Subject: Shower chair with backrest

Hello,

We supply bathroom aids to people who can't stand safely while they wash. We need a fixed shower chair with a backrest, without arms, that stands in the shower or in front of the basin. We expect to sell 60,000 a year.

Users weigh up to 100 kg. Some drop onto the seat, so nothing should bend permanently at one and a half times that weight. They also lean back: with the user seated, a 200 N push on the backrest must neither tip the chair nor bend it, at any height setting.

The seat should be at least 430 mm wide and 250 mm deep, and the back supported to at least 250 mm above it. At its lowest the middle of the seat may be no higher than 430 mm. From there it should rise by at least 110 mm, in steps of 30 mm or less. Changing the height must need no tools, and no more than 20 N of hand force.

Trays are small: the whole chair must stay within 600 x 600 mm in plan at every setting. Carers carry it with one hand, so please keep it under 3.5 kg.

Users need something to hold on both sides as they sit down, and a place to park the hand shower. Its hose has the usual tapered G1/2 nut, 20 to 23 mm across, and is up to 13 mm thick.

The chair lives in hot, soapy water. It mustn't rust, hold puddles or slide on a wet floor, and bare skin shouldn't meet metal or screws on the seat or the front of the backrest.

It ships flat, and the buyer puts it together with one hand tool.

Regards,
Purchasing, bathroom aids

# The design

**What the loads are**

- Sitting: 100 kg x 1.5 x 9.81 = 1470 N. I rate the chair for 115 kg (1130 N), so that the limit isn't the working load.
- One leg: a user on one side of the seat loads two legs, so each takes about 735 N.
- Leaning: 200 N on the backrest, 100 N for each of two uprights.

**1. Two crossed frames carry the legs**

Four separate legs in sockets under the seat would be simplest. But a 100 N sideways knock on a foot at full height acts 0.48 m below the seat: 48 N m into one plastic socket. Two parallel U frames keep that moment in metal, but only in their own planes, and need braces between them.

I cross two U frames under the seat, each at 39 degrees to its width. Each braces the other, one screw ties them at the crossing, and four more into the seat stop them scissoring. The legs splay 6 degrees.

**2. The tube is sized at the crossing**

The worst case is all the weight on the crossing, with the feet free to slide and the legs fully out. The soles are then 261 and 295 mm from the crossing. Each frame takes 735 N: 735 x 0.261 x 0.295 / 0.556 = 102 N m.

Aluminium 6061-T6 tube of 25 x 2 mm, less its hole, has a section modulus of about 520 mm³. That gives 196 MPa against a yield of 240 MPa. With a 1.5 mm wall it has 420 mm³ and would reach 242 MPa. A 22 x 1.5 mm tube has 295 mm³ and would reach 345 MPa. At the rated 1130 N the 25 x 2 mm tube sees 151 MPa.

Denting both tubes so that they nest would weaken them where the moment peaks. Instead the lower frame is cranked 26.5 mm down: one tube diameter plus a 1.5 mm nut flange.

**3. Where the feet stand**

The frames cross 17 mm ahead of their middles, so the rear feet stand 438 mm apart and the front ones 385 mm. The seat's front edge is 24 mm behind the front soles' centres, for a user who sits down on the edge.

The frames' bends stay roughly under the seat's corners. This limits how far back the rear feet can go, and so the stability when leaning back.

**4. A button in each leg sets the height**

A friction clamp would have to hold 735 N on soapy metal. At a friction of 0.15 that takes 4.9 kN of grip, too much for weak hands. Loose pins get lost.

So a 28 x 1.2 mm lower leg slides over each frame end, and an 8 mm stainless button locks it in one of six holes at 25 mm pitch. The button works in shear: 735 N / 50 mm² = 15 MPa. It presses on the leg's wall with 735 / (8 x 1.2) = 77 MPa. A V spring inside the tube only pushes the button out and carries no weight.

The leg has 0.6 mm of clearance on the frame. A plastic collar at its top and a guide plug on the frame's end leave 0.4 mm of play and keep the metals apart. At full height 68 mm of overlap remains.

**5. The seat and backrest are hollow shells**

An injection-moulded panel would need ribs below, where soap collects and fingers reach. A blow-moulded HDPE shell has two smooth skins and is stiff for its mass.

The seat is 488 x 300 mm and up to 34 mm thick, with 3 mm walls. It curves up at both sides, so water runs inward to twelve 10.5 mm drains. Four weep holes empty the inside. It has a 136 x 34 mm hand slot at each side, and two conical notches for the hose nut.

The frames lie in grooves below. The screws enter where the curve has lifted the top skin, so their tips stay at least 3 mm clear of it. In the middle they would reach it, so the crossing's screw goes into the upper frame instead.

**6. The backrest's tubes are clamped under the frames**

Two L-shaped 22 x 1.5 mm tubes pass under the frames, and their noses rise into grooves in the seat. A push pulls on the rear screw and presses the nose up into the seat. At the rear screw each tube sees 100 N x 0.29 m = 29 N m, over 295 mm³: about 98 MPa.

The uprights stand close behind the seat, whose full depth stays free. With the backrest 70 mm further back, a 100 kg user sitting 175 mm ahead of it would hold only 981 x 0.107 = 105 N m against the push's 124, and the chair would tip.

**7. Screws that don't squeeze plastic**

M6 screws run through the tubes into flanged rivet nuts. The flanges are wider than the tubes' holes, so metal clamps on metal. Slots along the tubes let the seat grow: 143 mm x 0.00015 x 30 K = 0.6 mm, with 1.3 mm available each way.

**8. Feet that lie flat**

A sole square to the splayed leg would stand on its edge, with a gap of 53 x tan 6° = 5.6 mm. The rubber soles are therefore slanted. A steel washer spreads the leg's load: 735 N on the bare tube end would be 8 MPa, and under the washer it is 1.8 MPa.

A foot turned round would stand on its edge, with a gap of 53 x tan 12° = 11 mm, and could slide. So a 6 mm wide lug in its bore fits a notch in the washer and in the leg's end. Turned any other way, the leg lands on the lug 8 mm early.

**Making, at 60,000 chairs a year**

- Seat and backrest: extrusion blow moulded, then drilled for nuts. This asks for rounded edges, draft, open grooves and room between the skins.
- Frames and back tubes: bent at one 50 mm radius in the softer T4 temper, aged to T6, pierced clear of the bends, anodised.
- Lower legs: sawn, drilled and notched in one jig, anodised.
- Collars and plugs: injection moulded PP.
- Feet: compression-moulded EPDM.
- Buttons: cold headed. Springs: stamped and folded from stainless strip. Foot washers: stamped from stainless sheet.
- Bought, all stainless: 11 M6 rivet nuts, 11 flanged button head screws (two of 60 mm, three of 40, six of 35), two M6 washers.

**Assembly**

1. Set the rivet nuts in the seat, upper frame and backrest.
2. Push a spring into each frame end, put its button in through the frame's hole, and rivet it on against a bar held in the tube. Press in the guide plugs.
3. Fit foot, washer and collar to each lower leg, with the notches over the foot's lug. Plug the back tubes.
4. Press each button and slide its leg on.
5. Lay the upper frame, then the lower frame, in the upturned seat.
6. Add the back tubes and fit seven screws: 60 mm at the rear, 40 mm at the crossing and, with washers, at the front, 35 mm at the noses.
7. Fit the backrest with four 35 mm screws.

**Check against the brief**

- User of 100 kg: met by the tubes, 151 against 240 MPa at the rated 115 kg; open for the seat's shell.
- No bending at 1.5 times: met by the tubes in the extreme case, 196 against 240 MPa. The shell must still be calculated for 1470 N in hot water. With the load spread over the seat I estimate 145 MPa. Hole edges see about twice these figures and can yield locally. Fatigue is to be tested. With the rear feet moved as asked below, 735 x 0.275 x 0.360 / 0.635 = 115 N m over about 520 mm³ gives 221 MPa. A 1.8 mm wall would bring that to about yield, so the tube's tolerance must be settled, or a thicker wall chosen, before release. The move adds about 0.06 kg, and 0.3 kg is left.
- 200 N on the backrest with the user seated: missed for lighter users. With 100 kg over the seat's middle the chair stands: lowest, 981 x 0.184 = 181 N m holds against 200 x 0.618 = 124; highest, 188 against 149. With the weight only 175 mm ahead of the backrest it stands too: lowest, 981 x 0.177 = 174 N m against 124; highest, 181 against 149. But a user under about 80 kg who sits there can tip it at the highest setting, and one under about 70 kg at the lowest. The rear feet must go 80 mm back and 35 mm out to each side, with the frames' bends behind the seat's corners. The frames then cross at about 43 degrees, and the seat's grooves, nuts and drains have to be laid out anew around them. At the highest setting even 600 N then holds, 600 x 0.265 = 159 N m against 149, but so narrowly that a tipping test must confirm it. A user under about 57 kg could still tip it: the feet must go further back, or the buyer must name a lightest user, which is still to be answered. The chair becomes about 585 x 485 mm. The back tubes stay below yield.
- Seat size: met, about 488 x 300 mm against 430 x 250. Back support: met, 315 mm above the seat at the middle, against 250.
- Height: met, 384 to 508 mm in 25 mm steps (asked: 430 at most, 110 of rise, steps up to 30).
- Hand force: about 10 N estimated; to be tested.
- Plan size: met, 512 x 435 mm at full height, and about 585 x 485 with the feet moved, against 600 x 600.
- Mass: met as drawn, 3.2 kg against 3.5; the leg stops are still to be added.
- Handholds and hose: met; the notch's mouth is at least 14 mm wide, for a 13 mm hose.
- Rust: all steel is stainless, but corrosion where it touches aluminium isn't shown and needs a long soapy-water test. Puddles and grip on a wet floor: to be tested.
- No metal or screws on the touched faces: met; all screws enter from below or behind.
- Flat pack, one tool: met; each frame and back tube is bent in one plane, and every screw takes a 4 mm hex key.

Weak spots I accept, must change or must still prove:

- A light user near the back is less stable. With 600 N seated 175 mm ahead of the backrest, the chair tips at about 155 to 180 N, short of what an EN 1022 type test asks. With the rear feet moved, it must pass that test at every setting.
- Legs have no end stop and pull off past the last hole. One left there can give way under a user: each needs a stop, which must still let it slide on at assembly. It has to act right at the last hole, and the tubes leave only 0.3 mm between them on each side; how is still to be worked out.
- A 40 mm screw in a 35 mm place ends about 1 mm under the skin.
- The nuts' hold in the 3 mm skin, and the wall left in the shells' corners, need testing on first mouldings.

The model that follows doesn't have the moved rear feet or the leg stops yet. I won't release it before both are in.

design.py (build123d, millimetres) builds the pieces and their assembly, and ends with product, the parts list, where each made piece names the folder of its shop programs. Its other words: bodies: what moves as one, the first standing still; joins: how the copies of a body hold; joints: a tree, each at 0 in the pose drawn; after: joints that move first; holds_by: the pair that keeps a setting, or hand, or load; lifted: off the floor for this move; flexible: thin and springy; order: each copy with the way it comes from, and how far; show: about six seconds of the product at work; set: formed after fitting; comes_out: pulls right out; limbs: a latch, tab or flap that bends as part of its piece; carries: the load of its use; yearly: how many are made in a year; spec: the ratings, loads, sizes and flows of such a product.

FILE: design.py
"""Shower chair: blow-moulded seat and backrest on two crossed tube frames with four telescoping legs."""
from functools import cache
from math import cos, degrees, pi, radians, sin, tan

from build123d import *


# Blown shells; their wall, which thins in corners, is drawn even, and the etched grain of their sunk panels is left smooth
WALL, OVER_PIN = 3, 0.98  # the skin, and its share as drawn round the drains
DRAFT, EDGE_R, MOUTH_R, PANEL_DEPTH, PANEL_R = 1, 8, 6, 2, 2.2
GROOVE_FLOOR, GROOVE_DEPTH, GROOVE_FLANK, ROOT_R, RIDGE_R = 20, 21, 15, 4, 4  # the grooves in which the tubes lie
STUB_D, PARTING = 10, 12  # the blow pin's stub, which stays open as a vent, and the parting line's height above the underside

# Seat; its origin is the middle of the top face
SEAT_Y, SEAT_Z, SEAT_T, SEAT_TOP_R, SEAT_UNDER_R = 18, 386, 34, 780, 630
SEAT_W, SEAT_D, SEAT_BOWS, SEAT_CORNER = 490, 300, (10, 0, 23), 13  # bows: rear, sides, front
SEAT_PANEL_W, SEAT_PANEL_D, SEAT_PANEL_BOWS, PANEL_CORNER = 346, 262, (6, 0, 16), 14
GRIP_AT, GRIP_W, GRIP_L, GRIP_CORNER = (204, -9), 34, 136, 12
SEAT_FLOOR, GROOVE_STOP_Y = 15, 10  # the grooves' floor under the top face, and where the lengthwise ones end behind
NOTCH_AT, NOTCH_D, NOTCH_MOUTH, NOTCH_CORNER = (215, 96), 18.5, 13, 11  # the outline, from which the cone is sunk
CONE_DS, CONE_Z, CONE_H = (20, 23), 2, 30  # the cone nut of a G1/2 shower hose wedges in the notch
DRAIN_D, DRAIN_R, FUSE_R = 10.5, 2, 1.4  # the mouth is rounded; inside, the two skins fuse round each drain with a blend
DRAINS = [(0, 55), (44, 0), (44, 92), (80, 37)]  # one quarter of the pattern
WEEP_D, WEEPS = 4, [(0, 120), (0, -120), (54, -18), (-54, -18)]  # drilled in the lower skin, they drain each bay between the grooves
POCKET_X, POCKET_Z, POCKET_W, POCKET_L, POCKET_DRAFT = 153, -21, 30, 130, 12  # stiffening pockets that fuse the two skins

# Backrest; its origin is the middle of the front face
REST_T, REST_R = 30, 660
REST_W, REST_H, REST_BOWS, REST_CORNER = 402, 166, (11, 10, 11), 34  # bows: top, sides, bottom
REST_PANEL_Y, REST_PANEL_W, REST_PANEL_H, REST_PANEL_BOWS = 2, 360, 116, (9, 5, 9)
DIP_W, DIP_Y, DIP_ANGLE = 82, 14, 48  # the panel's edge dips round the handle
HANDLE_W, HANDLE_TOP, HANDLE_BOTTOM, HANDLE_FLANK, HANDLE_CORNER = 126, 67, 37, 42, 8
REST_SCREW_Y, REST_FLOOR = 42, 15

# Leg frames: each is a flat U with two like legs; the product's origin lies under their crossing
FRAME_D, FRAME_ANGLE, SPLAY, BEND_R = 25, 39, 6, 50
FRAME_SPAN, CROSSING = 530, 17  # from sole to sole; they cross this far ahead of their middles, so that the rear feet stand wider than the front ones
FRAME_WALL, BACK_WALL, LEG_WALL = 2, 1.5, 1.2  # of the leg frames, the back tubes and the lower legs
FRONT_SCREW_R = 134  # nearer than the rear screw, so that a frame fits one way round
CRANK_ANGLE, CRANK_AT = 24, 35
NEST = 0.33  # frame and back tube sink into each other's screw holes by this much

# Legs; heights run along the leg from the sole
LEG_D, LEG_START, LEG_L = 28, 12, 257
HOLE_D, HOLE_FIRST, HOLE_PITCH, HOLES = 8.5, 117, 25, 6
FRAME_END = 76
FOOT_H, FOOT_TOP_D, FOOT_CONE_D, FOOT_CONE_Z = 46, 32.5, 41, 8
SOLE_D, SOLE_H, SOLE_TOP, SOLE_R = 53, 12, 20, 2  # the sole is slanted by the leg's splay, and lies flat on the floor
FOOT_BORE, FOOT_DRAIN = 27, 5
FOOT_RINGS, RING_R, RING_H = (22, 30), 0.6, 0.2  # grip rings in the bore
LUG_W, LUG_L, LUG_H, LUG_GAP = 6, 3, 8, 0.3  # the lug in the bore that keys the foot: width, reach inward, height in the leg's notch, clearance
TREAD_RINGS, TREAD_W, TREAD_DEPTH = (10, 18), 4, 2.5
COLLAR_D, COLLAR_END_D, COLLAR_H, COLLAR_LIP = 33.5, 32, 18, 4
PIP_Z, PIP_R, PIP_H, PIP_HOLE = 6, 2.5, 0.7, 3.5  # the collar's two domed pips, and their holes in the lower leg
PLUG_L, PLUG_HEAD, PLUG_WALL, PLUG_SLIT, PLUG_BARB = 14, 1.6, 1.3, 2.5, 0.3
GUIDE_HEAD, GUIDE_HOLE = 3, (16.5, 16)
PRESS, PLAY, LEAD = 0.1, 0.4, 0.6  # plastic on tube: interference, running clearance, lead-in

# Height lock
BUTTON_D, BUTTON_PROUD, BUTTON_DOME, BUTTON_STROKE = 8, 3.5, 3.5, 5
TAIL_D, TAIL_HOLE, RIVET_D, RIVET_H = 4, 4.1, 6, 1
SPRING_T, SPRING_W, SPRING_R, SPRING_ARM, SPRING_TIP = 0.8, 12.4, 2, 55, 7
SPRING_OPEN, SPRING_FREE = 14, 8.5  # angle between the arms as fitted, and preload

# Back tubes
BACK_D, BACK_X, BACK_Y, BACK_LEAN = 22, 111, 199, 5.5
REST_AT = 282  # from the corner of the tube up to the middle of the backrest
BACK_TOP = REST_AT + 64
BACK_NOSE_Y, BACK_SCREW_Y, BACK_CRANK_Y = -52, -28, 56

# Fasteners: M6 flanged button head screws (ISO 7380-2), hand tight at 1 N m, clamp the tubes on the flanges of rivet nuts
SCREW_D, SCREW_HOLE, BACK_SCREW, SHORT_SCREW, LONG_SCREW = 6, 6.4, 35, 40, 60  # in the shells each ends with its nut, clear of the skin beyond
SCREW_WASHER = (6.4, 12, 1.6)  # ISO 7089, M6: under the heads of the frames' front screws
HEAD_D, HEAD_H, RIM_D, RIM_H, KEY, KEY_DEPTH = 10.5, 3.3, 13.6, 1.2, 4, 2.1
SLOT_W, SLOT_L = 6.6, 8.6  # one round hole locates a tube; slots along it leave room for the shell to grow in hot water
FOOT_WASHER = (15, 28, 2.5)  # stamped, with a notch for the foot's lug: it keeps the tube's end from cutting the sole
NUT_D, NUT_L, NUT_BORE, FLANGE_D, FLANGE_T = 9, 13, 7, 13, 1.5
BULGE_D, BULGE_T = 12.2, 1.5  # setting folds the nut's sleeve into this ring behind the wall
FRAME_BULGE_D = 10.05  # the ring in the upper frame, whose bore leaves it less room
RECESS_D, RECESS_DRAFT = 14, 10  # takes a nut's flange, so that the tube lies on the groove's floor

FRAME_TOP = SEAT_Z - SEAT_FLOOR
FRAME_Z = FRAME_TOP - FRAME_D / 2
REACHES = (CROSSING - FRAME_SPAN / 2, CROSSING + FRAME_SPAN / 2)  # front and rear sole
CRANK = FRAME_D + FLANGE_T  # the centre nut sits in the upper frame, with its flange between the two
BACK_Z = FRAME_TOP - FRAME_D - BACK_D / 2 + NEST
NOSE_Z = FRAME_TOP - FLANGE_T - BACK_D / 2
REAR_SCREW_R = BACK_X / cos(radians(FRAME_ANGLE))
THREAD_START = FLANGE_T + WALL + BULGE_T
FRAME_BORE = FRAME_D - 2 * FRAME_WALL
SPRING_X = ((FRAME_BORE / 2) ** 2 - (SPRING_W / 2) ** 2) ** 0.5  # where the strip's edges meet the bore
SNAP_Z = LEG_L + COLLAR_LIP - COLLAR_H + PIP_Z
BUTTON_L = LEG_D / 2 + BUTTON_PROUD - SPRING_X
TRAVEL = HOLE_PITCH * (HOLES - 1)
BASE, UP = (Align.CENTER, Align.CENTER, Align.MIN), Vector(0, 0, 1)

SIDES = (BACK_X, -BACK_X)
HEADINGS = (FRAME_ANGLE, 180 - FRAME_ANGLE)  # upper and lower frame, each from its front leg to its rear leg
FRONT_SCREWS = [(Rot(Z=a) * Pos(-FRONT_SCREW_R, 0)).position for a in HEADINGS]
REAR_SCREWS = [(Rot(Z=a) * Pos(REAR_SCREW_R, 0)).position for a in HEADINGS]
NOSE_SCREWS = [Vector(x, BACK_SCREW_Y) for x in SIDES]
REST_SCREWS = [Vector(x, y) for x in SIDES for y in (-REST_SCREW_Y, REST_SCREW_Y)]
# The mouths of the nuts in each shell. The flanges at the back tubes' noses aren't sunk, which leaves room for the tips of their screws
SUNK_NUTS = [p - (0, SEAT_Y, SEAT_FLOOR) for p in REAR_SCREWS + FRONT_SCREWS]
SEAT_NUTS = SUNK_NUTS + [p - (0, SEAT_Y, SEAT_FLOOR + FLANGE_T) for p in NOSE_SCREWS]
REST_NUTS = [p - (0, 0, REST_FLOOR) for p in REST_SCREWS]
HOLE_SIZES, ONE_WALL = {"screw": SCREW_HOLE, "button": HOLE_D, "nut": NUT_D}, ("button", "nut")


def in_plane(reach):
    """A leg's place in its frame: z up the leg from the sole, x toward the crossing."""
    return Rot(Z=180 * (reach > 0)) * Pos(X=-abs(reach)) * Rot(Y=SPLAY)


def dish(radius, drop, inset=0):
    """What lies above a face curved about y, drop under the origin; inset moves the face down."""
    return Solid.make_cylinder(radius + inset, 600, Plane((0, -300, radius - drop), x_dir=(0, 0, 1), z_dir=(0, 1, 0)))


def bowed(width, height, top, side, bottom):
    """A rectangle whose edges bulge by these amounts, with sharp corners."""
    x, y0, y1 = width / 2 - side, bottom - height / 2, height / 2 - top
    corners = [(x, y1), (-x, y1), (-x, y0), (x, y0), (x, y1)]
    middles = [(0, height / 2), (-width / 2, 0), (0, -height / 2), (width / 2, 0)]
    return Face(Wire([Edge.make_three_point_arc(a, m, b) if bulge else Edge.make_line(a, b)
                      for a, m, b, bulge in zip(corners, middles, corners[1:], (top, side, bottom, side))]))


def grown(face, amount):
    return Face(face.outer_wire().offset_2d(amount)) if amount else face


def rims(part, radii):
    """The edges of the curved faces of these radii."""
    return ShapeList(e for f in part.faces().filter_by(GeomType.CYLINDER) if any(abs((f.radius or 0) - r) < 0.01 for r in radii) for e in f.edges())


def rims_within(part, radii, areas, margin):
    """Those rims that lie over one of these areas."""
    areas = [grown(area, margin) for area in areas]
    return [e for e in rims(part, radii) if any(area.is_inside((e.center().X, e.center().Y)) for area in areas)]


def curved_plate(outline, openings, panel, top_r, under_r, thick, inset):
    """A drafted, curved plate with round edges, through openings and a sunk panel; with inset, the room inside it."""
    high = 2.3 * thick
    skins = (top_r + inset, under_r - inset)
    with BuildPart() as plate:
        extrude(Pos(Z=-thick - 1) * grown(outline, -inset), high, dir=(0, 0, 1), taper=DRAFT)
        add(dish(top_r, 0, inset), mode=Mode.SUBTRACT)
        add(dish(under_r, thick, -inset), mode=Mode.INTERSECT)
        fillet(rims(plate, skins), EDGE_R - inset)
        for opening in openings:
            extrude(Pos(Z=high - thick - 1) * grown(opening, inset + 0.5), high, dir=(0, 0, -1), taper=DRAFT, mode=Mode.SUBTRACT)
        fillet(rims_within(plate, skins, openings, inset + 2), MOUTH_R - inset)
        with BuildPart(mode=Mode.SUBTRACT) as recess:
            extrude(Pos(Z=-thick) * grown(panel, inset), high, dir=(0, 0, 1))
            add(dish(top_r, 0, PANEL_DEPTH + inset), mode=Mode.INTERSECT)
            fillet(rims(recess, [top_r + PANEL_DEPTH + inset]), PANEL_R + inset)
        if not inset:
            fillet(rims_within(plate, [top_r], [panel], 1), WALL)
    return plate.part


def grooves(runs, inset):
    """Seats for tubes, each from one point to another, with their floor at z = 0 and open downward."""
    wider = inset / cos(radians(GROOVE_FLANK))
    width = GROOVE_FLOOR + 2 * (GROOVE_DEPTH * tan(radians(GROOVE_FLANK)) + wider)
    with BuildPart() as cut:
        with BuildSketch(Plane.XY.offset(-GROOVE_DEPTH)) as plan:
            slots = [SlotCenterPoint((Vector(a) + b) / 2, b, width) for a, b in runs]
            if crossings := [v for v in plan.vertices() if all(v.distance_to(end) > 0.01 for slot in slots for end in slot.vertices())]:
                fillet(crossings, RIDGE_R - wider)
        extrude(amount=GROOVE_DEPTH + inset, taper=GROOVE_FLANK)
        fillet(cut.edges().group_by(Axis.Z)[-1], ROOT_R + inset)
    return cut.part


def recess(inset):
    """The room for a nut's flange over a groove's floor at z = 0; with inset, the skin round it."""
    r, high = RECESS_D / 2 + inset * tan(radians(45 - RECESS_DRAFT / 2)), WALL + FLANGE_T + inset
    with BuildPart() as room:
        with Locations((0, 0, -WALL)):
            Cone(r + high * tan(radians(RECESS_DRAFT)), r, high, align=BASE)
        if inset:
            fillet(room.edges().sort_by(Axis.Z)[-1], inset + FLANGE_T)
    return room.part


def stub(y, thick, inset):
    """The blow pin's stub, flush with the edge at y; with inset, its bore, which flares into the shell."""
    with BuildPart() as neck:
        with BuildSketch():
            Rectangle(EDGE_R, STUB_D / 2, align=(Align.MAX, Align.MIN))
            if inset:
                with Locations((0, STUB_D / 2)):
                    RectangleRounded(2 * inset + 0.6, 2 * inset, inset - 0.1, mode=Mode.SUBTRACT)
        revolve(axis=Axis.X)
    return Pos(0, y, PARTING - thick) * Rot(Z=90 if y > 0 else -90) * neck.part


@cache
def seat_body(inset=0):
    with BuildSketch() as outline:
        add(bowed(SEAT_W, SEAT_D, *SEAT_BOWS))
        fillet(outline.vertices(), SEAT_CORNER)
        with PolarLocations(0, 2), Locations(NOTCH_AT):
            Circle(NOTCH_D / 2, mode=Mode.SUBTRACT)
            Rectangle(SEAT_W / 4, NOTCH_MOUTH, align=(Align.MIN, Align.CENTER), mode=Mode.SUBTRACT)
        fillet([v for v in outline.vertices() if abs(abs(v.Y) - NOTCH_AT[1]) < NOTCH_MOUTH and abs(v.X) > NOTCH_AT[0]], NOTCH_CORNER)
    with BuildSketch() as grips:
        with PolarLocations(0, 2), Locations(GRIP_AT):
            RectangleRounded(GRIP_W, GRIP_L, GRIP_CORNER)
    with BuildSketch() as panel:
        add(bowed(SEAT_PANEL_W, SEAT_PANEL_D, *SEAT_PANEL_BOWS))
        fillet(panel.vertices(), PANEL_CORNER)
    with BuildSketch() as pockets:
        with GridLocations(2 * POCKET_X, 0, 2, 1):
            SlotOverall(POCKET_L, POCKET_W, rotation=90)
    drain_r = DRAIN_D / 2 + inset * OVER_PIN
    diagonals = [[Vector(r, 0).rotate(Axis.Z, a) - (0, SEAT_Y) for r in (-SEAT_D, SEAT_D)] for a in HEADINGS]
    network = grooves(diagonals + [((x, -SEAT_D), (x, GROOVE_STOP_Y)) for x in SIDES], inset)
    with BuildPart() as seat:
        add(curved_plate(outline.face(), grips.faces(), panel.face(), SEAT_TOP_R, SEAT_UNDER_R, SEAT_T, inset))
        with PolarLocations(0, 2), Locations((*NOTCH_AT, CONE_Z)):
            Cone(*[d / 2 + inset for d in CONE_DS], CONE_H, align=BASE, mode=Mode.SUBTRACT)
        for face in pockets.faces():
            pocket = Solid.extrude_taper(Pos(Z=POCKET_Z) * grown(face, inset), (0, 0, 42), POCKET_DRAFT)
            add(pocket if inset else pocket - dish(SEAT_TOP_R, 0, PANEL_DEPTH + 1.6 * WALL), mode=Mode.SUBTRACT)
        fillet(rims_within(seat, [SEAT_UNDER_R - inset], pockets.faces(), inset), MOUTH_R - inset)
        add(Pos(Z=-SEAT_FLOOR) * network, mode=Mode.SUBTRACT)
        add([Pos(at) * recess(inset) for at in SUNK_NUTS], mode=Mode.SUBTRACT)
        if inset:
            fillet(rims_within(seat, [SEAT_TOP_R + PANEL_DEPTH + inset], pockets.faces(), 0), FUSE_R)
        with Locations(*sorted({(i * x, j * y, -SEAT_T - 1) for x, y in DRAINS for i in (1, -1) for j in (1, -1)})):
            Cone(drain_r + 0.6, drain_r - 0.3, 50, align=BASE, mode=Mode.SUBTRACT)
        if inset:
            fillet(seat.edges(Select.NEW), FUSE_R)
        else:
            fillet(rims(seat, [SEAT_TOP_R + PANEL_DEPTH]).filter_by(lambda e: abs(e.length - pi * DRAIN_D) < 3), DRAIN_R)
        add(stub(SEAT_D / 2, SEAT_T, inset))
    return seat.part


@cache
def backrest_body(inset=0):
    with BuildSketch() as outline:
        add(bowed(REST_W, REST_H, *REST_BOWS))
        fillet(outline.vertices(), REST_CORNER)
    with BuildSketch() as handle:
        with Locations((0, HANDLE_TOP)):
            Trapezoid(HANDLE_W, HANDLE_TOP - HANDLE_BOTTOM, 90 - HANDLE_FLANK, rotation=180, align=(Align.CENTER, Align.MIN))
        fillet(handle.vertices(), HANDLE_CORNER)
    with BuildSketch() as panel:
        add(Pos(Y=REST_PANEL_Y) * bowed(REST_PANEL_W, REST_PANEL_H, *REST_PANEL_BOWS))
        with Locations((0, DIP_Y)):
            Trapezoid(DIP_W + REST_H / tan(radians(DIP_ANGLE)), REST_H / 2, DIP_ANGLE, rotation=180, align=(Align.CENTER, Align.MAX), mode=Mode.SUBTRACT)
        fillet(panel.vertices(), PANEL_CORNER)
    with BuildPart() as rest:
        add(curved_plate(outline.face(), handle.faces(), panel.face(), REST_R, REST_R + REST_T, REST_T, inset))
        add(Pos(Z=-REST_FLOOR) * grooves([((x, -REST_H), (x, REST_H)) for x in SIDES], inset), mode=Mode.SUBTRACT)
        add([Pos(at) * recess(inset) for at in REST_NUTS], mode=Mode.SUBTRACT)
        add(stub(-REST_H / 2, REST_T, inset))
    return rest.part


def make_seat():
    with BuildPart() as seat:
        add(seat_body())
        add(seat_body(WALL), mode=Mode.SUBTRACT)
        with Locations(*[(x, y, -SEAT_T) for x, y in WEEPS]):
            Cylinder(WEEP_D / 2, 6 * WALL, mode=Mode.SUBTRACT)
        with Locations(*SEAT_NUTS):
            Cylinder(NUT_D / 2, THREAD_START, align=BASE, mode=Mode.SUBTRACT)
    return seat.part


def make_backrest():
    with BuildPart() as rest:
        add(backrest_body())
        add(backrest_body(WALL), mode=Mode.SUBTRACT)
        with Locations(*REST_NUTS):
            Cylinder(NUT_D / 2, THREAD_START, align=BASE, mode=Mode.SUBTRACT)
    return rest.part


def bent_tube(d, wall, corners, holes):
    """A tube bent in the XZ plane; holes: (kind, point on the centre line, direction). A button's or nut's hole passes one wall, the others both."""
    with BuildPart() as tube:
        with BuildLine() as path:
            FilletPolyline(*corners, radius=BEND_R)
        with BuildSketch(Plane(corners[0], x_dir=(0, 1, 0), z_dir=corners[1] - corners[0])):
            Circle(d / 2)
            Circle(d / 2 - wall, mode=Mode.SUBTRACT)
        sweep(path=path.wire())
        for kind, at, way in holes:
            with BuildSketch(Plane(at, x_dir=(0, 1, 0), z_dir=way)):
                if kind == "slot":
                    SlotOverall(SLOT_L, SLOT_W, rotation=90)
                else:
                    Circle(HOLE_SIZES[kind] / 2)
            extrude(amount=d, both=kind not in ONE_WALL, mode=Mode.SUBTRACT)
    return tube.part


def frame_layout(cranked):
    """Corners and holes of a leg frame, from its front leg to its rear leg."""
    legs = [in_plane(reach) for reach in REACHES]
    knee = FRAME_Z / cos(radians(SPLAY))
    front, rear = [[(leg * Pos(Z=s)).position for s in (FRAME_END, knee)] for leg in legs]
    low, top_at = FRAME_Z - CRANK, CRANK_AT + CRANK / tan(radians(CRANK_ANGLE))
    crank = [Vector(x, 0, z) for x, z in [(-top_at, FRAME_Z), (-CRANK_AT, low), (CRANK_AT, low), (top_at, FRAME_Z)]]
    middle = ("screw", Vector(0, 0, low), UP) if cranked else ("nut", Vector(0, 0, FRAME_Z), -UP)
    holes = [("slot", Vector(-FRONT_SCREW_R, 0, FRAME_Z), UP), middle, ("slot", Vector(REAR_SCREW_R, 0, FRAME_Z), UP)]
    holes += [("button", (leg * Pos(Z=HOLE_FIRST)).position, leg.x_axis.direction) for leg in legs]
    return front + crank * cranked + rear[::-1], holes


def back_layout():
    """Corners and holes of a back tube; x runs toward the rear of the chair."""
    rise, run = UP.rotate(Axis.Y, BACK_LEAN), (NOSE_Z - BACK_Z) / tan(radians(CRANK_ANGLE))
    knee, ahead = Vector(BACK_Y, 0, BACK_Z), rise.rotate(Axis.Y, -90)
    corners = [Vector(BACK_NOSE_Y, 0, NOSE_Z), Vector(BACK_CRANK_Y - run, 0, NOSE_Z), Vector(BACK_CRANK_Y, 0, BACK_Z), knee, knee + rise * BACK_TOP]
    return corners, [("slot", Vector(BACK_SCREW_Y, 0, NOSE_Z), UP), ("screw", Vector(REAR_SCREWS[0].Y, 0, BACK_Z), UP),
                     ("screw", knee + rise * (REST_AT - REST_SCREW_Y), ahead), ("slot", knee + rise * (REST_AT + REST_SCREW_Y), ahead)]


def make_upper_frame():
    return bent_tube(FRAME_D, FRAME_WALL, *frame_layout(False))


def make_lower_frame():
    return bent_tube(FRAME_D, FRAME_WALL, *frame_layout(True))


def make_back_tube():
    return bent_tube(BACK_D, BACK_WALL, *back_layout())


def lug_notch():
    """The room for the foot's lug in the leg's end and in the washer, both of which start at z = 0."""
    w, h = LUG_W + 2 * LUG_GAP, LUG_H + LUG_GAP
    return Pos(FOOT_BORE / 2 - LUG_L - LUG_GAP, -w / 2, -h) * Solid.make_box(LEG_D, w, 2 * h)

def make_lower_leg():
    with BuildPart() as leg:
        with BuildSketch():
            Circle(LEG_D / 2)
            Circle(LEG_D / 2 - LEG_WALL, mode=Mode.SUBTRACT)
        extrude(amount=LEG_L)
        add(lug_notch(), mode=Mode.SUBTRACT)
        with Locations(Plane.XZ.shift_origin((0, 0, SNAP_Z))):
            Hole(PIP_HOLE / 2)
        with Locations(*[Plane.YZ.shift_origin((0, 0, HOLE_FIRST - LEG_START + k * HOLE_PITCH)) for k in range(HOLES)]):
            Cylinder(HOLE_D / 2, LEG_D, align=BASE, mode=Mode.SUBTRACT)
    return leg.part

def make_foot():
    """Its z axis is the leg's; the sole is square to the plumb line."""
    floor = LEG_START - FOOT_WASHER[2]
    with BuildPart(mode=Mode.PRIVATE) as sole:
        with BuildSketch(Plane.XZ) as section:
            Polygon((0, 0), (SOLE_D / 2, 0), (SOLE_D / 2, SOLE_H), (FOOT_BORE / 2, SOLE_TOP), (0, SOLE_TOP), align=None)
            fillet(section.vertices().group_by(Axis.X)[-1], SOLE_R)
            with Locations(*[(r, 0) for r in TREAD_RINGS]):
                Trapezoid(TREAD_W, TREAD_DEPTH, 75, align=(Align.CENTER, Align.MIN), mode=Mode.SUBTRACT)
        revolve(axis=Axis.Z)
    with BuildPart() as foot:
        with Locations((0, 0, FOOT_CONE_Z)):
            Cone(FOOT_CONE_D / 2, FOOT_TOP_D / 2, FOOT_H - FOOT_CONE_Z, align=BASE)
        fillet(foot.edges().sort_by(Axis.Z)[-1], SOLE_R / 2)
        add(Rot(Y=-SPLAY) * sole.part)
        fillet(foot.edges(Select.NEW), SOLE_R)
        with BuildSketch(Plane.XZ):
            Polygon((0, -1), (FOOT_DRAIN / 2, -1), (FOOT_DRAIN / 2, floor), (FOOT_BORE / 2, floor), (FOOT_BORE / 2, FOOT_H - 3 * LEAD),
                    (FOOT_BORE / 2 + LEAD, FOOT_H), (0, FOOT_H), align=None)
            with Locations(*[(FOOT_BORE / 2 - RING_H + RING_R, z) for z in FOOT_RINGS]):
                Circle(RING_R, mode=Mode.SUBTRACT)
        revolve(axis=Axis.Z, mode=Mode.SUBTRACT)
        with Locations((FOOT_BORE / 2 - LUG_L, 0, floor - 1)):
            Box(LUG_L + 1, LUG_W, LEG_START + LUG_H - floor + 1, align=(Align.MIN, Align.CENTER, Align.MIN))
    return foot.part


def make_collar():
    """Its lip sits on the top of a lower leg and runs on the frame tube; its pips snap into two holes of the leg."""
    grip, lip, seat = (LEG_D - PRESS) / 2, (FRAME_D + PLAY) / 2, COLLAR_H - COLLAR_LIP
    mouth = grip + (seat - LEAD) * tan(radians(DRAFT))
    with BuildPart() as collar:
        with BuildSketch(Plane.XZ):
            with BuildLine():
                ThreePointArc((COLLAR_END_D / 2, 0), (COLLAR_D / 2, COLLAR_H / 2), (COLLAR_END_D / 2, COLLAR_H))
                Polyline((COLLAR_END_D / 2, COLLAR_H), (lip + LEAD, COLLAR_H), (lip, COLLAR_H - LEAD), (lip, seat + LEAD), (lip + LEAD, seat),
                         (grip, seat), (mouth, LEAD), (mouth + LEAD, 0), (COLLAR_END_D / 2, 0))
            make_face()
        revolve(axis=Axis.Z)
        fillet(collar.edges().filter_by(GeomType.CIRCLE).filter_by(lambda e: abs(e.radius - COLLAR_END_D / 2) < 0.01), LEAD)
        pip = Pos(0, LEG_D / 2 - PIP_H + PIP_R, PIP_Z) * Solid.make_sphere(PIP_R, angle1=-90, angle2=-15).rotate(Axis.X, -90)
        with PolarLocations(0, 2):
            add(pip)
    return collar.part


def skirt(bore):
    """The outside of a plug's skirt, from the head over the barb to the tip."""
    r, z = (bore + PRESS) / 2, PLUG_L / 2
    return [(r, 0), (r, z), (r + PLUG_BARB, z), (r + PLUG_BARB, z + LEAD), (r - PLUG_BARB, PLUG_L)]


def plug(bore, head_d, head, hole=(0, 0), ramp=0):
    """A head under z = 0, against the tube's end, with a ramp on that side, and a skirt slit into four springy fingers whose barbs press on the bore."""
    root, rim = bore / 2 - PLUG_WALL - PLUG_L * tan(radians(DRAFT)), head_d / 2
    with BuildPart() as piece:
        with BuildSketch(Plane.XZ) as section:
            Polygon((hole[0] / 2, -head), (rim - LEAD, -head), (rim, LEAD - head), (rim, 0),
                    *skirt(bore), (bore / 2 - PLUG_WALL, PLUG_L), (root, 0), (hole[1] / 2, 0), align=None)
            fillet(section.vertices().sort_by_distance((root, 0))[0], LEAD)
            if ramp:
                chamfer(section.vertices().sort_by_distance((rim, 0))[0], ramp)
        revolve(axis=Axis.Z)
        for plane in (Plane.XZ, Plane.YZ):
            with BuildSketch(plane):
                with Locations((0, PLUG_L)):
                    Trapezoid(PLUG_SLIT, PLUG_L - 2 * LEAD, 87, rotation=180, align=(Align.CENTER, Align.MIN))
            extrude(amount=bore, both=True, mode=Mode.SUBTRACT)
    return piece.part


def make_guide_plug():
    """Its head runs in the lower leg and slips through the collar's lip both ways; water drains through its hole."""
    return plug(FRAME_BORE, LEG_D - 2 * LEG_WALL - PLAY, GUIDE_HEAD, GUIDE_HOLE, LEAD)


def make_end_plug():
    return plug(BACK_D - 2 * BACK_WALL, BACK_D, PLUG_HEAD)


def make_button(tail=None):
    """Stands on its shoulder at z = 0; with tail, the blank before it is riveted."""
    r = BUTTON_D / 2
    with BuildPart() as button:
        Cylinder(r, BUTTON_L, align=BASE)
        fillet(button.edges().sort_by(Axis.Z)[-1], BUTTON_DOME)
        extrude(Face(Wire.make_circle(TAIL_D / 2)), -(tail or SPRING_T))
        if not tail:
            extrude(Face(Wire.make_circle(RIVET_D / 2, Plane.XY.offset(-SPRING_T))), -RIVET_H)
    return button.part


def spring_layout():
    """Centre of the bend, and the length of the far arm whose tip meets the bore."""
    outer, a = SPRING_R + SPRING_T, radians(SPRING_OPEN)
    centre = Vector(SPRING_X - outer, 0, SPRING_ARM)
    return centre, (SPRING_X + centre.X - outer * cos(a)) / sin(a)


def make_spring():
    """A V of strip with the button's hole at z = 0; the frame tube's axis is its z axis."""
    centre, far = spring_layout()
    with BuildPart() as spring:
        with BuildSketch(Plane.XZ):
            with Locations((centre.X, centre.Z)):
                with BuildLine(mode=Mode.PRIVATE) as line:
                    bend = CenterArc((centre.X, centre.Z), SPRING_R + SPRING_T / 2, 0, 180 - SPRING_OPEN)
                    PolarLine(bend @ 0, SPRING_ARM + SPRING_TIP, -90)
                    PolarLine(bend @ 1, far, direction=bend % 1)
            trace(line.wire(), SPRING_T)
        extrude(amount=SPRING_W / 2, both=True)
        with Locations(Plane.YZ):
            Cylinder(TAIL_HOLE / 2, FRAME_D, align=BASE, mode=Mode.SUBTRACT)
    return spring.part


def make_screw(length):
    with BuildPart() as screw:
        with BuildSketch(Plane.XZ):
            with BuildLine():
                Polyline((KEY * 0.6, HEAD_H), (0, HEAD_H), (0, -length), (SCREW_D / 2 - LEAD, -length), (SCREW_D / 2, LEAD - length), (SCREW_D / 2, 0),
                         (RIM_D / 2, 0), (RIM_D / 2, RIM_H / 2), (HEAD_D / 2, RIM_H))
                RadiusArc((KEY * 0.6, HEAD_H), (HEAD_D / 2, RIM_H), SCREW_D)
            make_face()
        revolve(axis=Axis.Z)
        with BuildSketch(Plane.XY.offset(HEAD_H)):
            RegularPolygon(KEY / 2, 6, major_radius=False)
        extrude(amount=-KEY_DEPTH, mode=Mode.SUBTRACT)
    return screw.part


def make_nut(bulge_d=BULGE_D):
    """A rivet nut as set, the face of its flange on z = 0; the ribs of its body are left out"""
    with BuildPart() as nut:
        with BuildSketch(Plane.XZ):
            Polygon((NUT_BORE / 2, 0), (FLANGE_D / 2, 0), (FLANGE_D / 2, FLANGE_T), (NUT_D / 2, FLANGE_T), (NUT_D / 2, NUT_L),
                    (SCREW_D / 2, NUT_L), (SCREW_D / 2, THREAD_START), (NUT_BORE / 2, THREAD_START - LEAD), align=None)
            with Locations(((NUT_BORE + bulge_d) / 4, THREAD_START - BULGE_T / 2)):
                SlotOverall((bulge_d - NUT_BORE) / 2, BULGE_T)
        revolve(axis=Axis.Z)
    return nut.part


def make_ring(bore, outside, height):
    with BuildPart() as ring:
        with BuildSketch():
            Circle(outside / 2)
            Circle(bore / 2, mode=Mode.SUBTRACT)
        extrude(amount=height)
    return ring.part


def make_foot_washer():
    with BuildPart() as washer:
        add(make_ring(*FOOT_WASHER))
        add(lug_notch(), mode=Mode.SUBTRACT)
    return washer.part


# Places. Legs 1 and 2 are the upper frame's front and rear leg, 3 and 4 the lower frame's.
LEGS = [Rot(Z=a) * in_plane(reach) for a in HEADINGS for reach in REACHES]
UPRIGHT = Pos(0, BACK_Y, BACK_Z) * Rot(X=-BACK_LEAN)
REST = UPRIGHT * Pos(0, -BACK_D / 2 - REST_FLOOR, REST_AT) * Rot(X=90)
PLUGS = [Pos(X=x) * p for x in SIDES
         for p in (Pos(0, BACK_NOSE_Y, NOSE_Z) * Rot(X=-90), UPRIGHT * Pos(Z=BACK_TOP) * Rot(X=180))]
SEAT = Pos(0, SEAT_Y, SEAT_Z)
# Six nuts in the seat, one in the upper frame and four in the backrest, and the depth of the tubes and washers that each one's screw passes
NUTS = [SEAT * Pos(p) for p in SEAT_NUTS] + [Pos(Z=FRAME_TOP - CRANK)] + [REST * Pos(p) for p in REST_NUTS]
GRIPS = [FRAME_D + BACK_D - NEST] * 2 + [FRAME_D + SCREW_WASHER[2]] * 2 + [BACK_D] * 2 + [FRAME_D] + [BACK_D] * 4
HEADS = [at * Pos(Z=-grip) * Rot(X=180) for at, grip in zip(NUTS, GRIPS)]

if __name__ == "__main__":
    back_tube, lower_leg, foot, collar = make_back_tube(), make_lower_leg(), make_foot(), make_collar()
    guide_plug, end_plug, button, spring = make_guide_plug(), make_end_plug(), make_button(), make_spring()
    long_screw, short_screw, back_screw = make_screw(LONG_SCREW), make_screw(SHORT_SCREW), make_screw(BACK_SCREW)
    foot_washer, screw_washer, nut = make_foot_washer(), make_ring(*SCREW_WASHER), make_nut()
    assembly = Compound(children=[
        SEAT * make_seat(),  # Seat-1
        REST * make_backrest(),  # Backrest-1
        Rot(Z=HEADINGS[0]) * make_upper_frame(),  # Upper frame-1
        Rot(Z=HEADINGS[1]) * make_lower_frame(),  # Lower frame-1
        *[Pos(X=x) * Rot(Z=90) * back_tube for x in SIDES],  # Back tube
        *[at * end_plug for at in PLUGS],  # End plug
        *[at * Pos(Z=LEG_START) * lower_leg for at in LEGS],  # Lower leg
        *[at * Pos(Z=LEG_START + LEG_L + COLLAR_LIP - COLLAR_H) * collar for at in LEGS],  # Collar
        *[at * foot for at in LEGS],  # Foot
        *[at * Pos(Z=LEG_START - FOOT_WASHER[2]) * foot_washer for at in LEGS],  # Foot washer
        *[at * Pos(Z=FRAME_END) * guide_plug for at in LEGS],  # Guide plug
        *[at * Pos(Z=HOLE_FIRST) * spring for at in LEGS],  # Button spring
        *[at * Pos(SPRING_X, 0, HOLE_FIRST) * Rot(Y=90) * button for at in LEGS],  # Button
        *[at * nut for at in NUTS[:6] + NUTS[7:]],  # Rivet nut
        NUTS[6] * make_nut(FRAME_BULGE_D),  # Frame nut-1
        *[at * long_screw for at in HEADS[:2]],  # Long screw
        *[at * short_screw for at in HEADS[2:4] + HEADS[6:7]],  # Short screw
        *[at * back_screw for at in HEADS[4:6] + HEADS[7:]],  # Back screw
        *[at * Pos(Z=-SCREW_WASHER[2]) * screw_washer for at in HEADS[2:4]],  # Screw washer
    ])


def names(piece, *numbers):
    return [f"{piece}-{n}" for n in numbers]


def point(place, x=0, y=0, z=0):
    return list((place * Pos(x, y, z)).position)


def put(copies, way, travel):
    return {"put": copies, "from": list(way), "travel": travel}


def threaded(name, male, start, end):
    return {"bought": name, "material": "stainless steel 304", "finish": "stainless steel",
            "threads": [{"male": male, "d": SCREW_D, "pitch": 1, "from": [0, 0, start], "to": [0, 0, end]}]}


def leg_steps(n):
    """The spring goes into the frame's end, its button through the frame's hole; a bar in the tube backs the rivet. The guide plug follows."""
    out, down = LEGS[n - 1].x_axis.direction, -LEGS[n - 1].z_axis.direction
    return [put([f"Button spring-{n}"], down, 110), put([f"Button-{n}"], out, 20), put([f"Guide plug-{n}"], down, 20)]


def lower_leg_steps(n):
    """The foot goes on with its longer side away from the row of holes, so that its sole lies flat."""
    up = LEGS[n - 1].z_axis.direction
    return [{"group": f"leg {n}", "steps": [{"put": [f"Foot-{n}"]}, put([f"Foot washer-{n}"], up, 45), put([f"Lower leg-{n}"], up, 45), put([f"Collar-{n}"], up, 25)]},
            put([f"@leg {n}"], -up, 210)]  # a thumb holds the button in while the leg slides on


def back_tube_steps(n):
    return [{"group": f"back tube {n}", "steps": [{"put": [f"Back tube-{n}"]}, *[put([f"End plug-{k}"], -PLUGS[k - 1].z_axis.direction, 20) for k in (2 * n - 1, 2 * n)]]},
            {"put": [f"@back tube {n}"], "path": [[0, 0, -70]]}]


FOUR, DOWN, BEHIND = (1, 2, 3, 4), (0, 0, -1), -REST.z_axis.direction
IN_SEAT, IN_FRAME, IN_REST = names("Rivet nut", *range(1, 7)), names("Frame nut", 1), names("Rivet nut", *range(7, 11))
FRAMES = dict(zip(FOUR, ["Upper frame-1"] * 2 + ["Lower frame-1"] * 2))
ALUMINIUM = {"material": "aluminium 6061-T6", "finish": "aluminium"}
WHITE, BLACK = {"material": "HDPE", "finish": "#e4e2ec plastic"}, {"material": "PP", "finish": "black plastic"}
PRESS_ANGLE = round(degrees(BUTTON_STROKE / SPRING_ARM), 1)

product = {
    "name": "Shower chair",
    "yearly": 60000,
    "pieces": {
        "Seat": {"folder": "seat", **WHITE},
        "Backrest": {"folder": "backrest", **WHITE},
        "Upper frame": {"folder": "upper_frame", **ALUMINIUM},
        "Lower frame": {"folder": "lower_frame", **ALUMINIUM},
        "Back tube": {"folder": "back_tube", **ALUMINIUM},
        "Lower leg": {"folder": "lower_leg", **ALUMINIUM},
        "Collar": {"folder": "collar", **BLACK},
        "Guide plug": {"folder": "guide_plug", **BLACK, "flexible": True},  # only its fingers flex
        "End plug": {"folder": "end_plug", **BLACK, "flexible": True},  # only its fingers flex
        "Foot": {"folder": "foot", "material": "rubber EPDM", "finish": "black rubber"},
        "Button": {"folder": "button", "material": "stainless steel 304", "finish": "stainless steel", "set": True},
        "Button spring": {"folder": "button_spring", "material": "stainless spring steel 301", "finish": "stainless steel", "flexible": True},
        "Foot washer": {"folder": "foot_washer", "material": "stainless steel 304", "finish": "stainless steel"},
        "Rivet nut": {**threaded("blind rivet nut M6, flat head, ribbed body, stainless A2", False, THREAD_START, NUT_L), "set": True},
        "Frame nut": {**threaded("blind rivet nut M6, flat head, ribbed body, stainless A2", False, THREAD_START, NUT_L), "set": True},  # the same nut, as set in the tube
        "Long screw": threaded(f"flanged button head screw M6 x {LONG_SCREW}, ISO 7380-2, stainless A2", True, 0, -LONG_SCREW),
        "Short screw": threaded(f"flanged button head screw M6 x {SHORT_SCREW}, ISO 7380-2, stainless A2", True, 0, -SHORT_SCREW),
        "Back screw": threaded(f"flanged button head screw M6 x {BACK_SCREW}, ISO 7380-2, stainless A2", True, 0, -BACK_SCREW),
        "Screw washer": {"bought": "ISO7089 M6", "finish": "stainless steel"},
    },
    "bodies": {"chair": ["Seat-1"], **{f"leg {n}": [f"{p}-{n}" for p in ("Lower leg", "Collar", "Foot", "Foot washer")] for n in FOUR}},
    "joins": [*[[nut, host, "stake"] for nuts, host in ((IN_SEAT, "Seat-1"), (IN_FRAME, "Upper frame-1"), (IN_REST, "Backrest-1")) for nut in nuts],
              *[[f"End plug-{n}", f"Back tube-{(n + 1) // 2}", "press"] for n in FOUR],
              *[[f"Guide plug-{n}", FRAMES[n], "press"] for n in FOUR],
              *[[f"Collar-{n}", f"Lower leg-{n}", "snap"] for n in FOUR],
              *[[f"Foot-{n}", f"Lower leg-{n}", "press"] for n in FOUR],
              *[[f"Button spring-{n}", FRAMES[n], "snap"] for n in FOUR],  # held by its preload and by its button in the frame's hole
              *[[f"Button-{n}", f"Button spring-{n}", "stake"] for n in FOUR]],
    "limbs": [{"name": f"press {n}", "of": f"Button spring-{n}", "with": [f"Button-{n}"],
               "box": [[SPRING_X - 3 * SPRING_T, -SPRING_W, -2 * SPRING_TIP], [FRAME_D, SPRING_W, SPRING_ARM]],
               "at": point(at, SPRING_X, 0, HOLE_FIRST + SPRING_ARM), "axis": list(at.y_axis.direction), "range": [0, PRESS_ANGLE]} for n, at in zip(FOUR, LEGS)],
    # A leg locks at its six holes only, and can also be turned while its button is in
    "joints": [{"name": f"height {n}", "type": "slide", "on": "chair", "moves": f"leg {n}", "at": point(at, z=HOLE_FIRST),
                "axis": list(-at.z_axis.direction), "range": [0, TRAVEL], "after": {f"press {n}": PRESS_ANGLE},
                "holds_by": [f"Button-{n}", f"Lower leg-{n}"], "comes_out": True, "lifted": True} for n, at in zip(FOUR, LEGS)],
    "order": [
        {"put": ["Seat-1"]},
        put(IN_SEAT, DOWN, 20),
        {"group": "upper frame", "steps": [{"put": ["Upper frame-1"]}, put(IN_FRAME, DOWN, 20), *leg_steps(1), *leg_steps(2), *lower_leg_steps(1), *lower_leg_steps(2)]},
        put(["@upper frame"], DOWN, 40),
        {"group": "lower frame", "steps": [{"put": ["Lower frame-1"]}, *leg_steps(3), *leg_steps(4), *lower_leg_steps(3), *lower_leg_steps(4)]},
        put(["@lower frame"], DOWN, 60),
        *back_tube_steps(1), *back_tube_steps(2),
        *[{"group": f"front screw {n}", "steps": [{"put": [f"Short screw-{n}"]}, put([f"Screw washer-{n}"], UP, 45)]} for n in (1, 2)],
        *[put([f"@front screw {n}"], DOWN, 65) for n in (1, 2)],
        put(names("Long screw", 1, 2) + names("Short screw", 3) + names("Back screw", 1, 2), DOWN, 65),
        {"group": "backrest", "steps": [{"put": ["Backrest-1"]}, put(IN_REST, BEHIND, 20)]},
        put(["@backrest"], -BEHIND, 30),
        put(names("Back screw", *range(3, 7)), BEHIND, 45),
    ],
    "show": [{"move": {f"{joint} {n}": to for n in FOUR}, "seconds": seconds} for joint, to, seconds in
             [("press", PRESS_ANGLE, 0.5), ("height", TRAVEL, 2), ("press", 0, 0.5), ("press", PRESS_ANGLE, 0.5), ("height", 0, 2), ("press", 0, 0.5)]],
    "carries": [{"on": ["Seat-1"], "newtons": 1130}],  # a user of 115 kg
    "spec": {"use": "shower, wet", "size": [490, 427, 700], "grams": 3200,
             "flows": [{"of": "water", "bar": 0, "bore": 9, "in": [0, SEAT_Y + DRAINS[0][1], SEAT_Z - 5], "out": [0, SEAT_Y + DRAINS[0][1], SEAT_Z - SEAT_T + 2]}],
             "loads": [{"on": "Backrest-1", "newtons": 200, "way": list(BEHIND), "at": point(REST)}]},
}
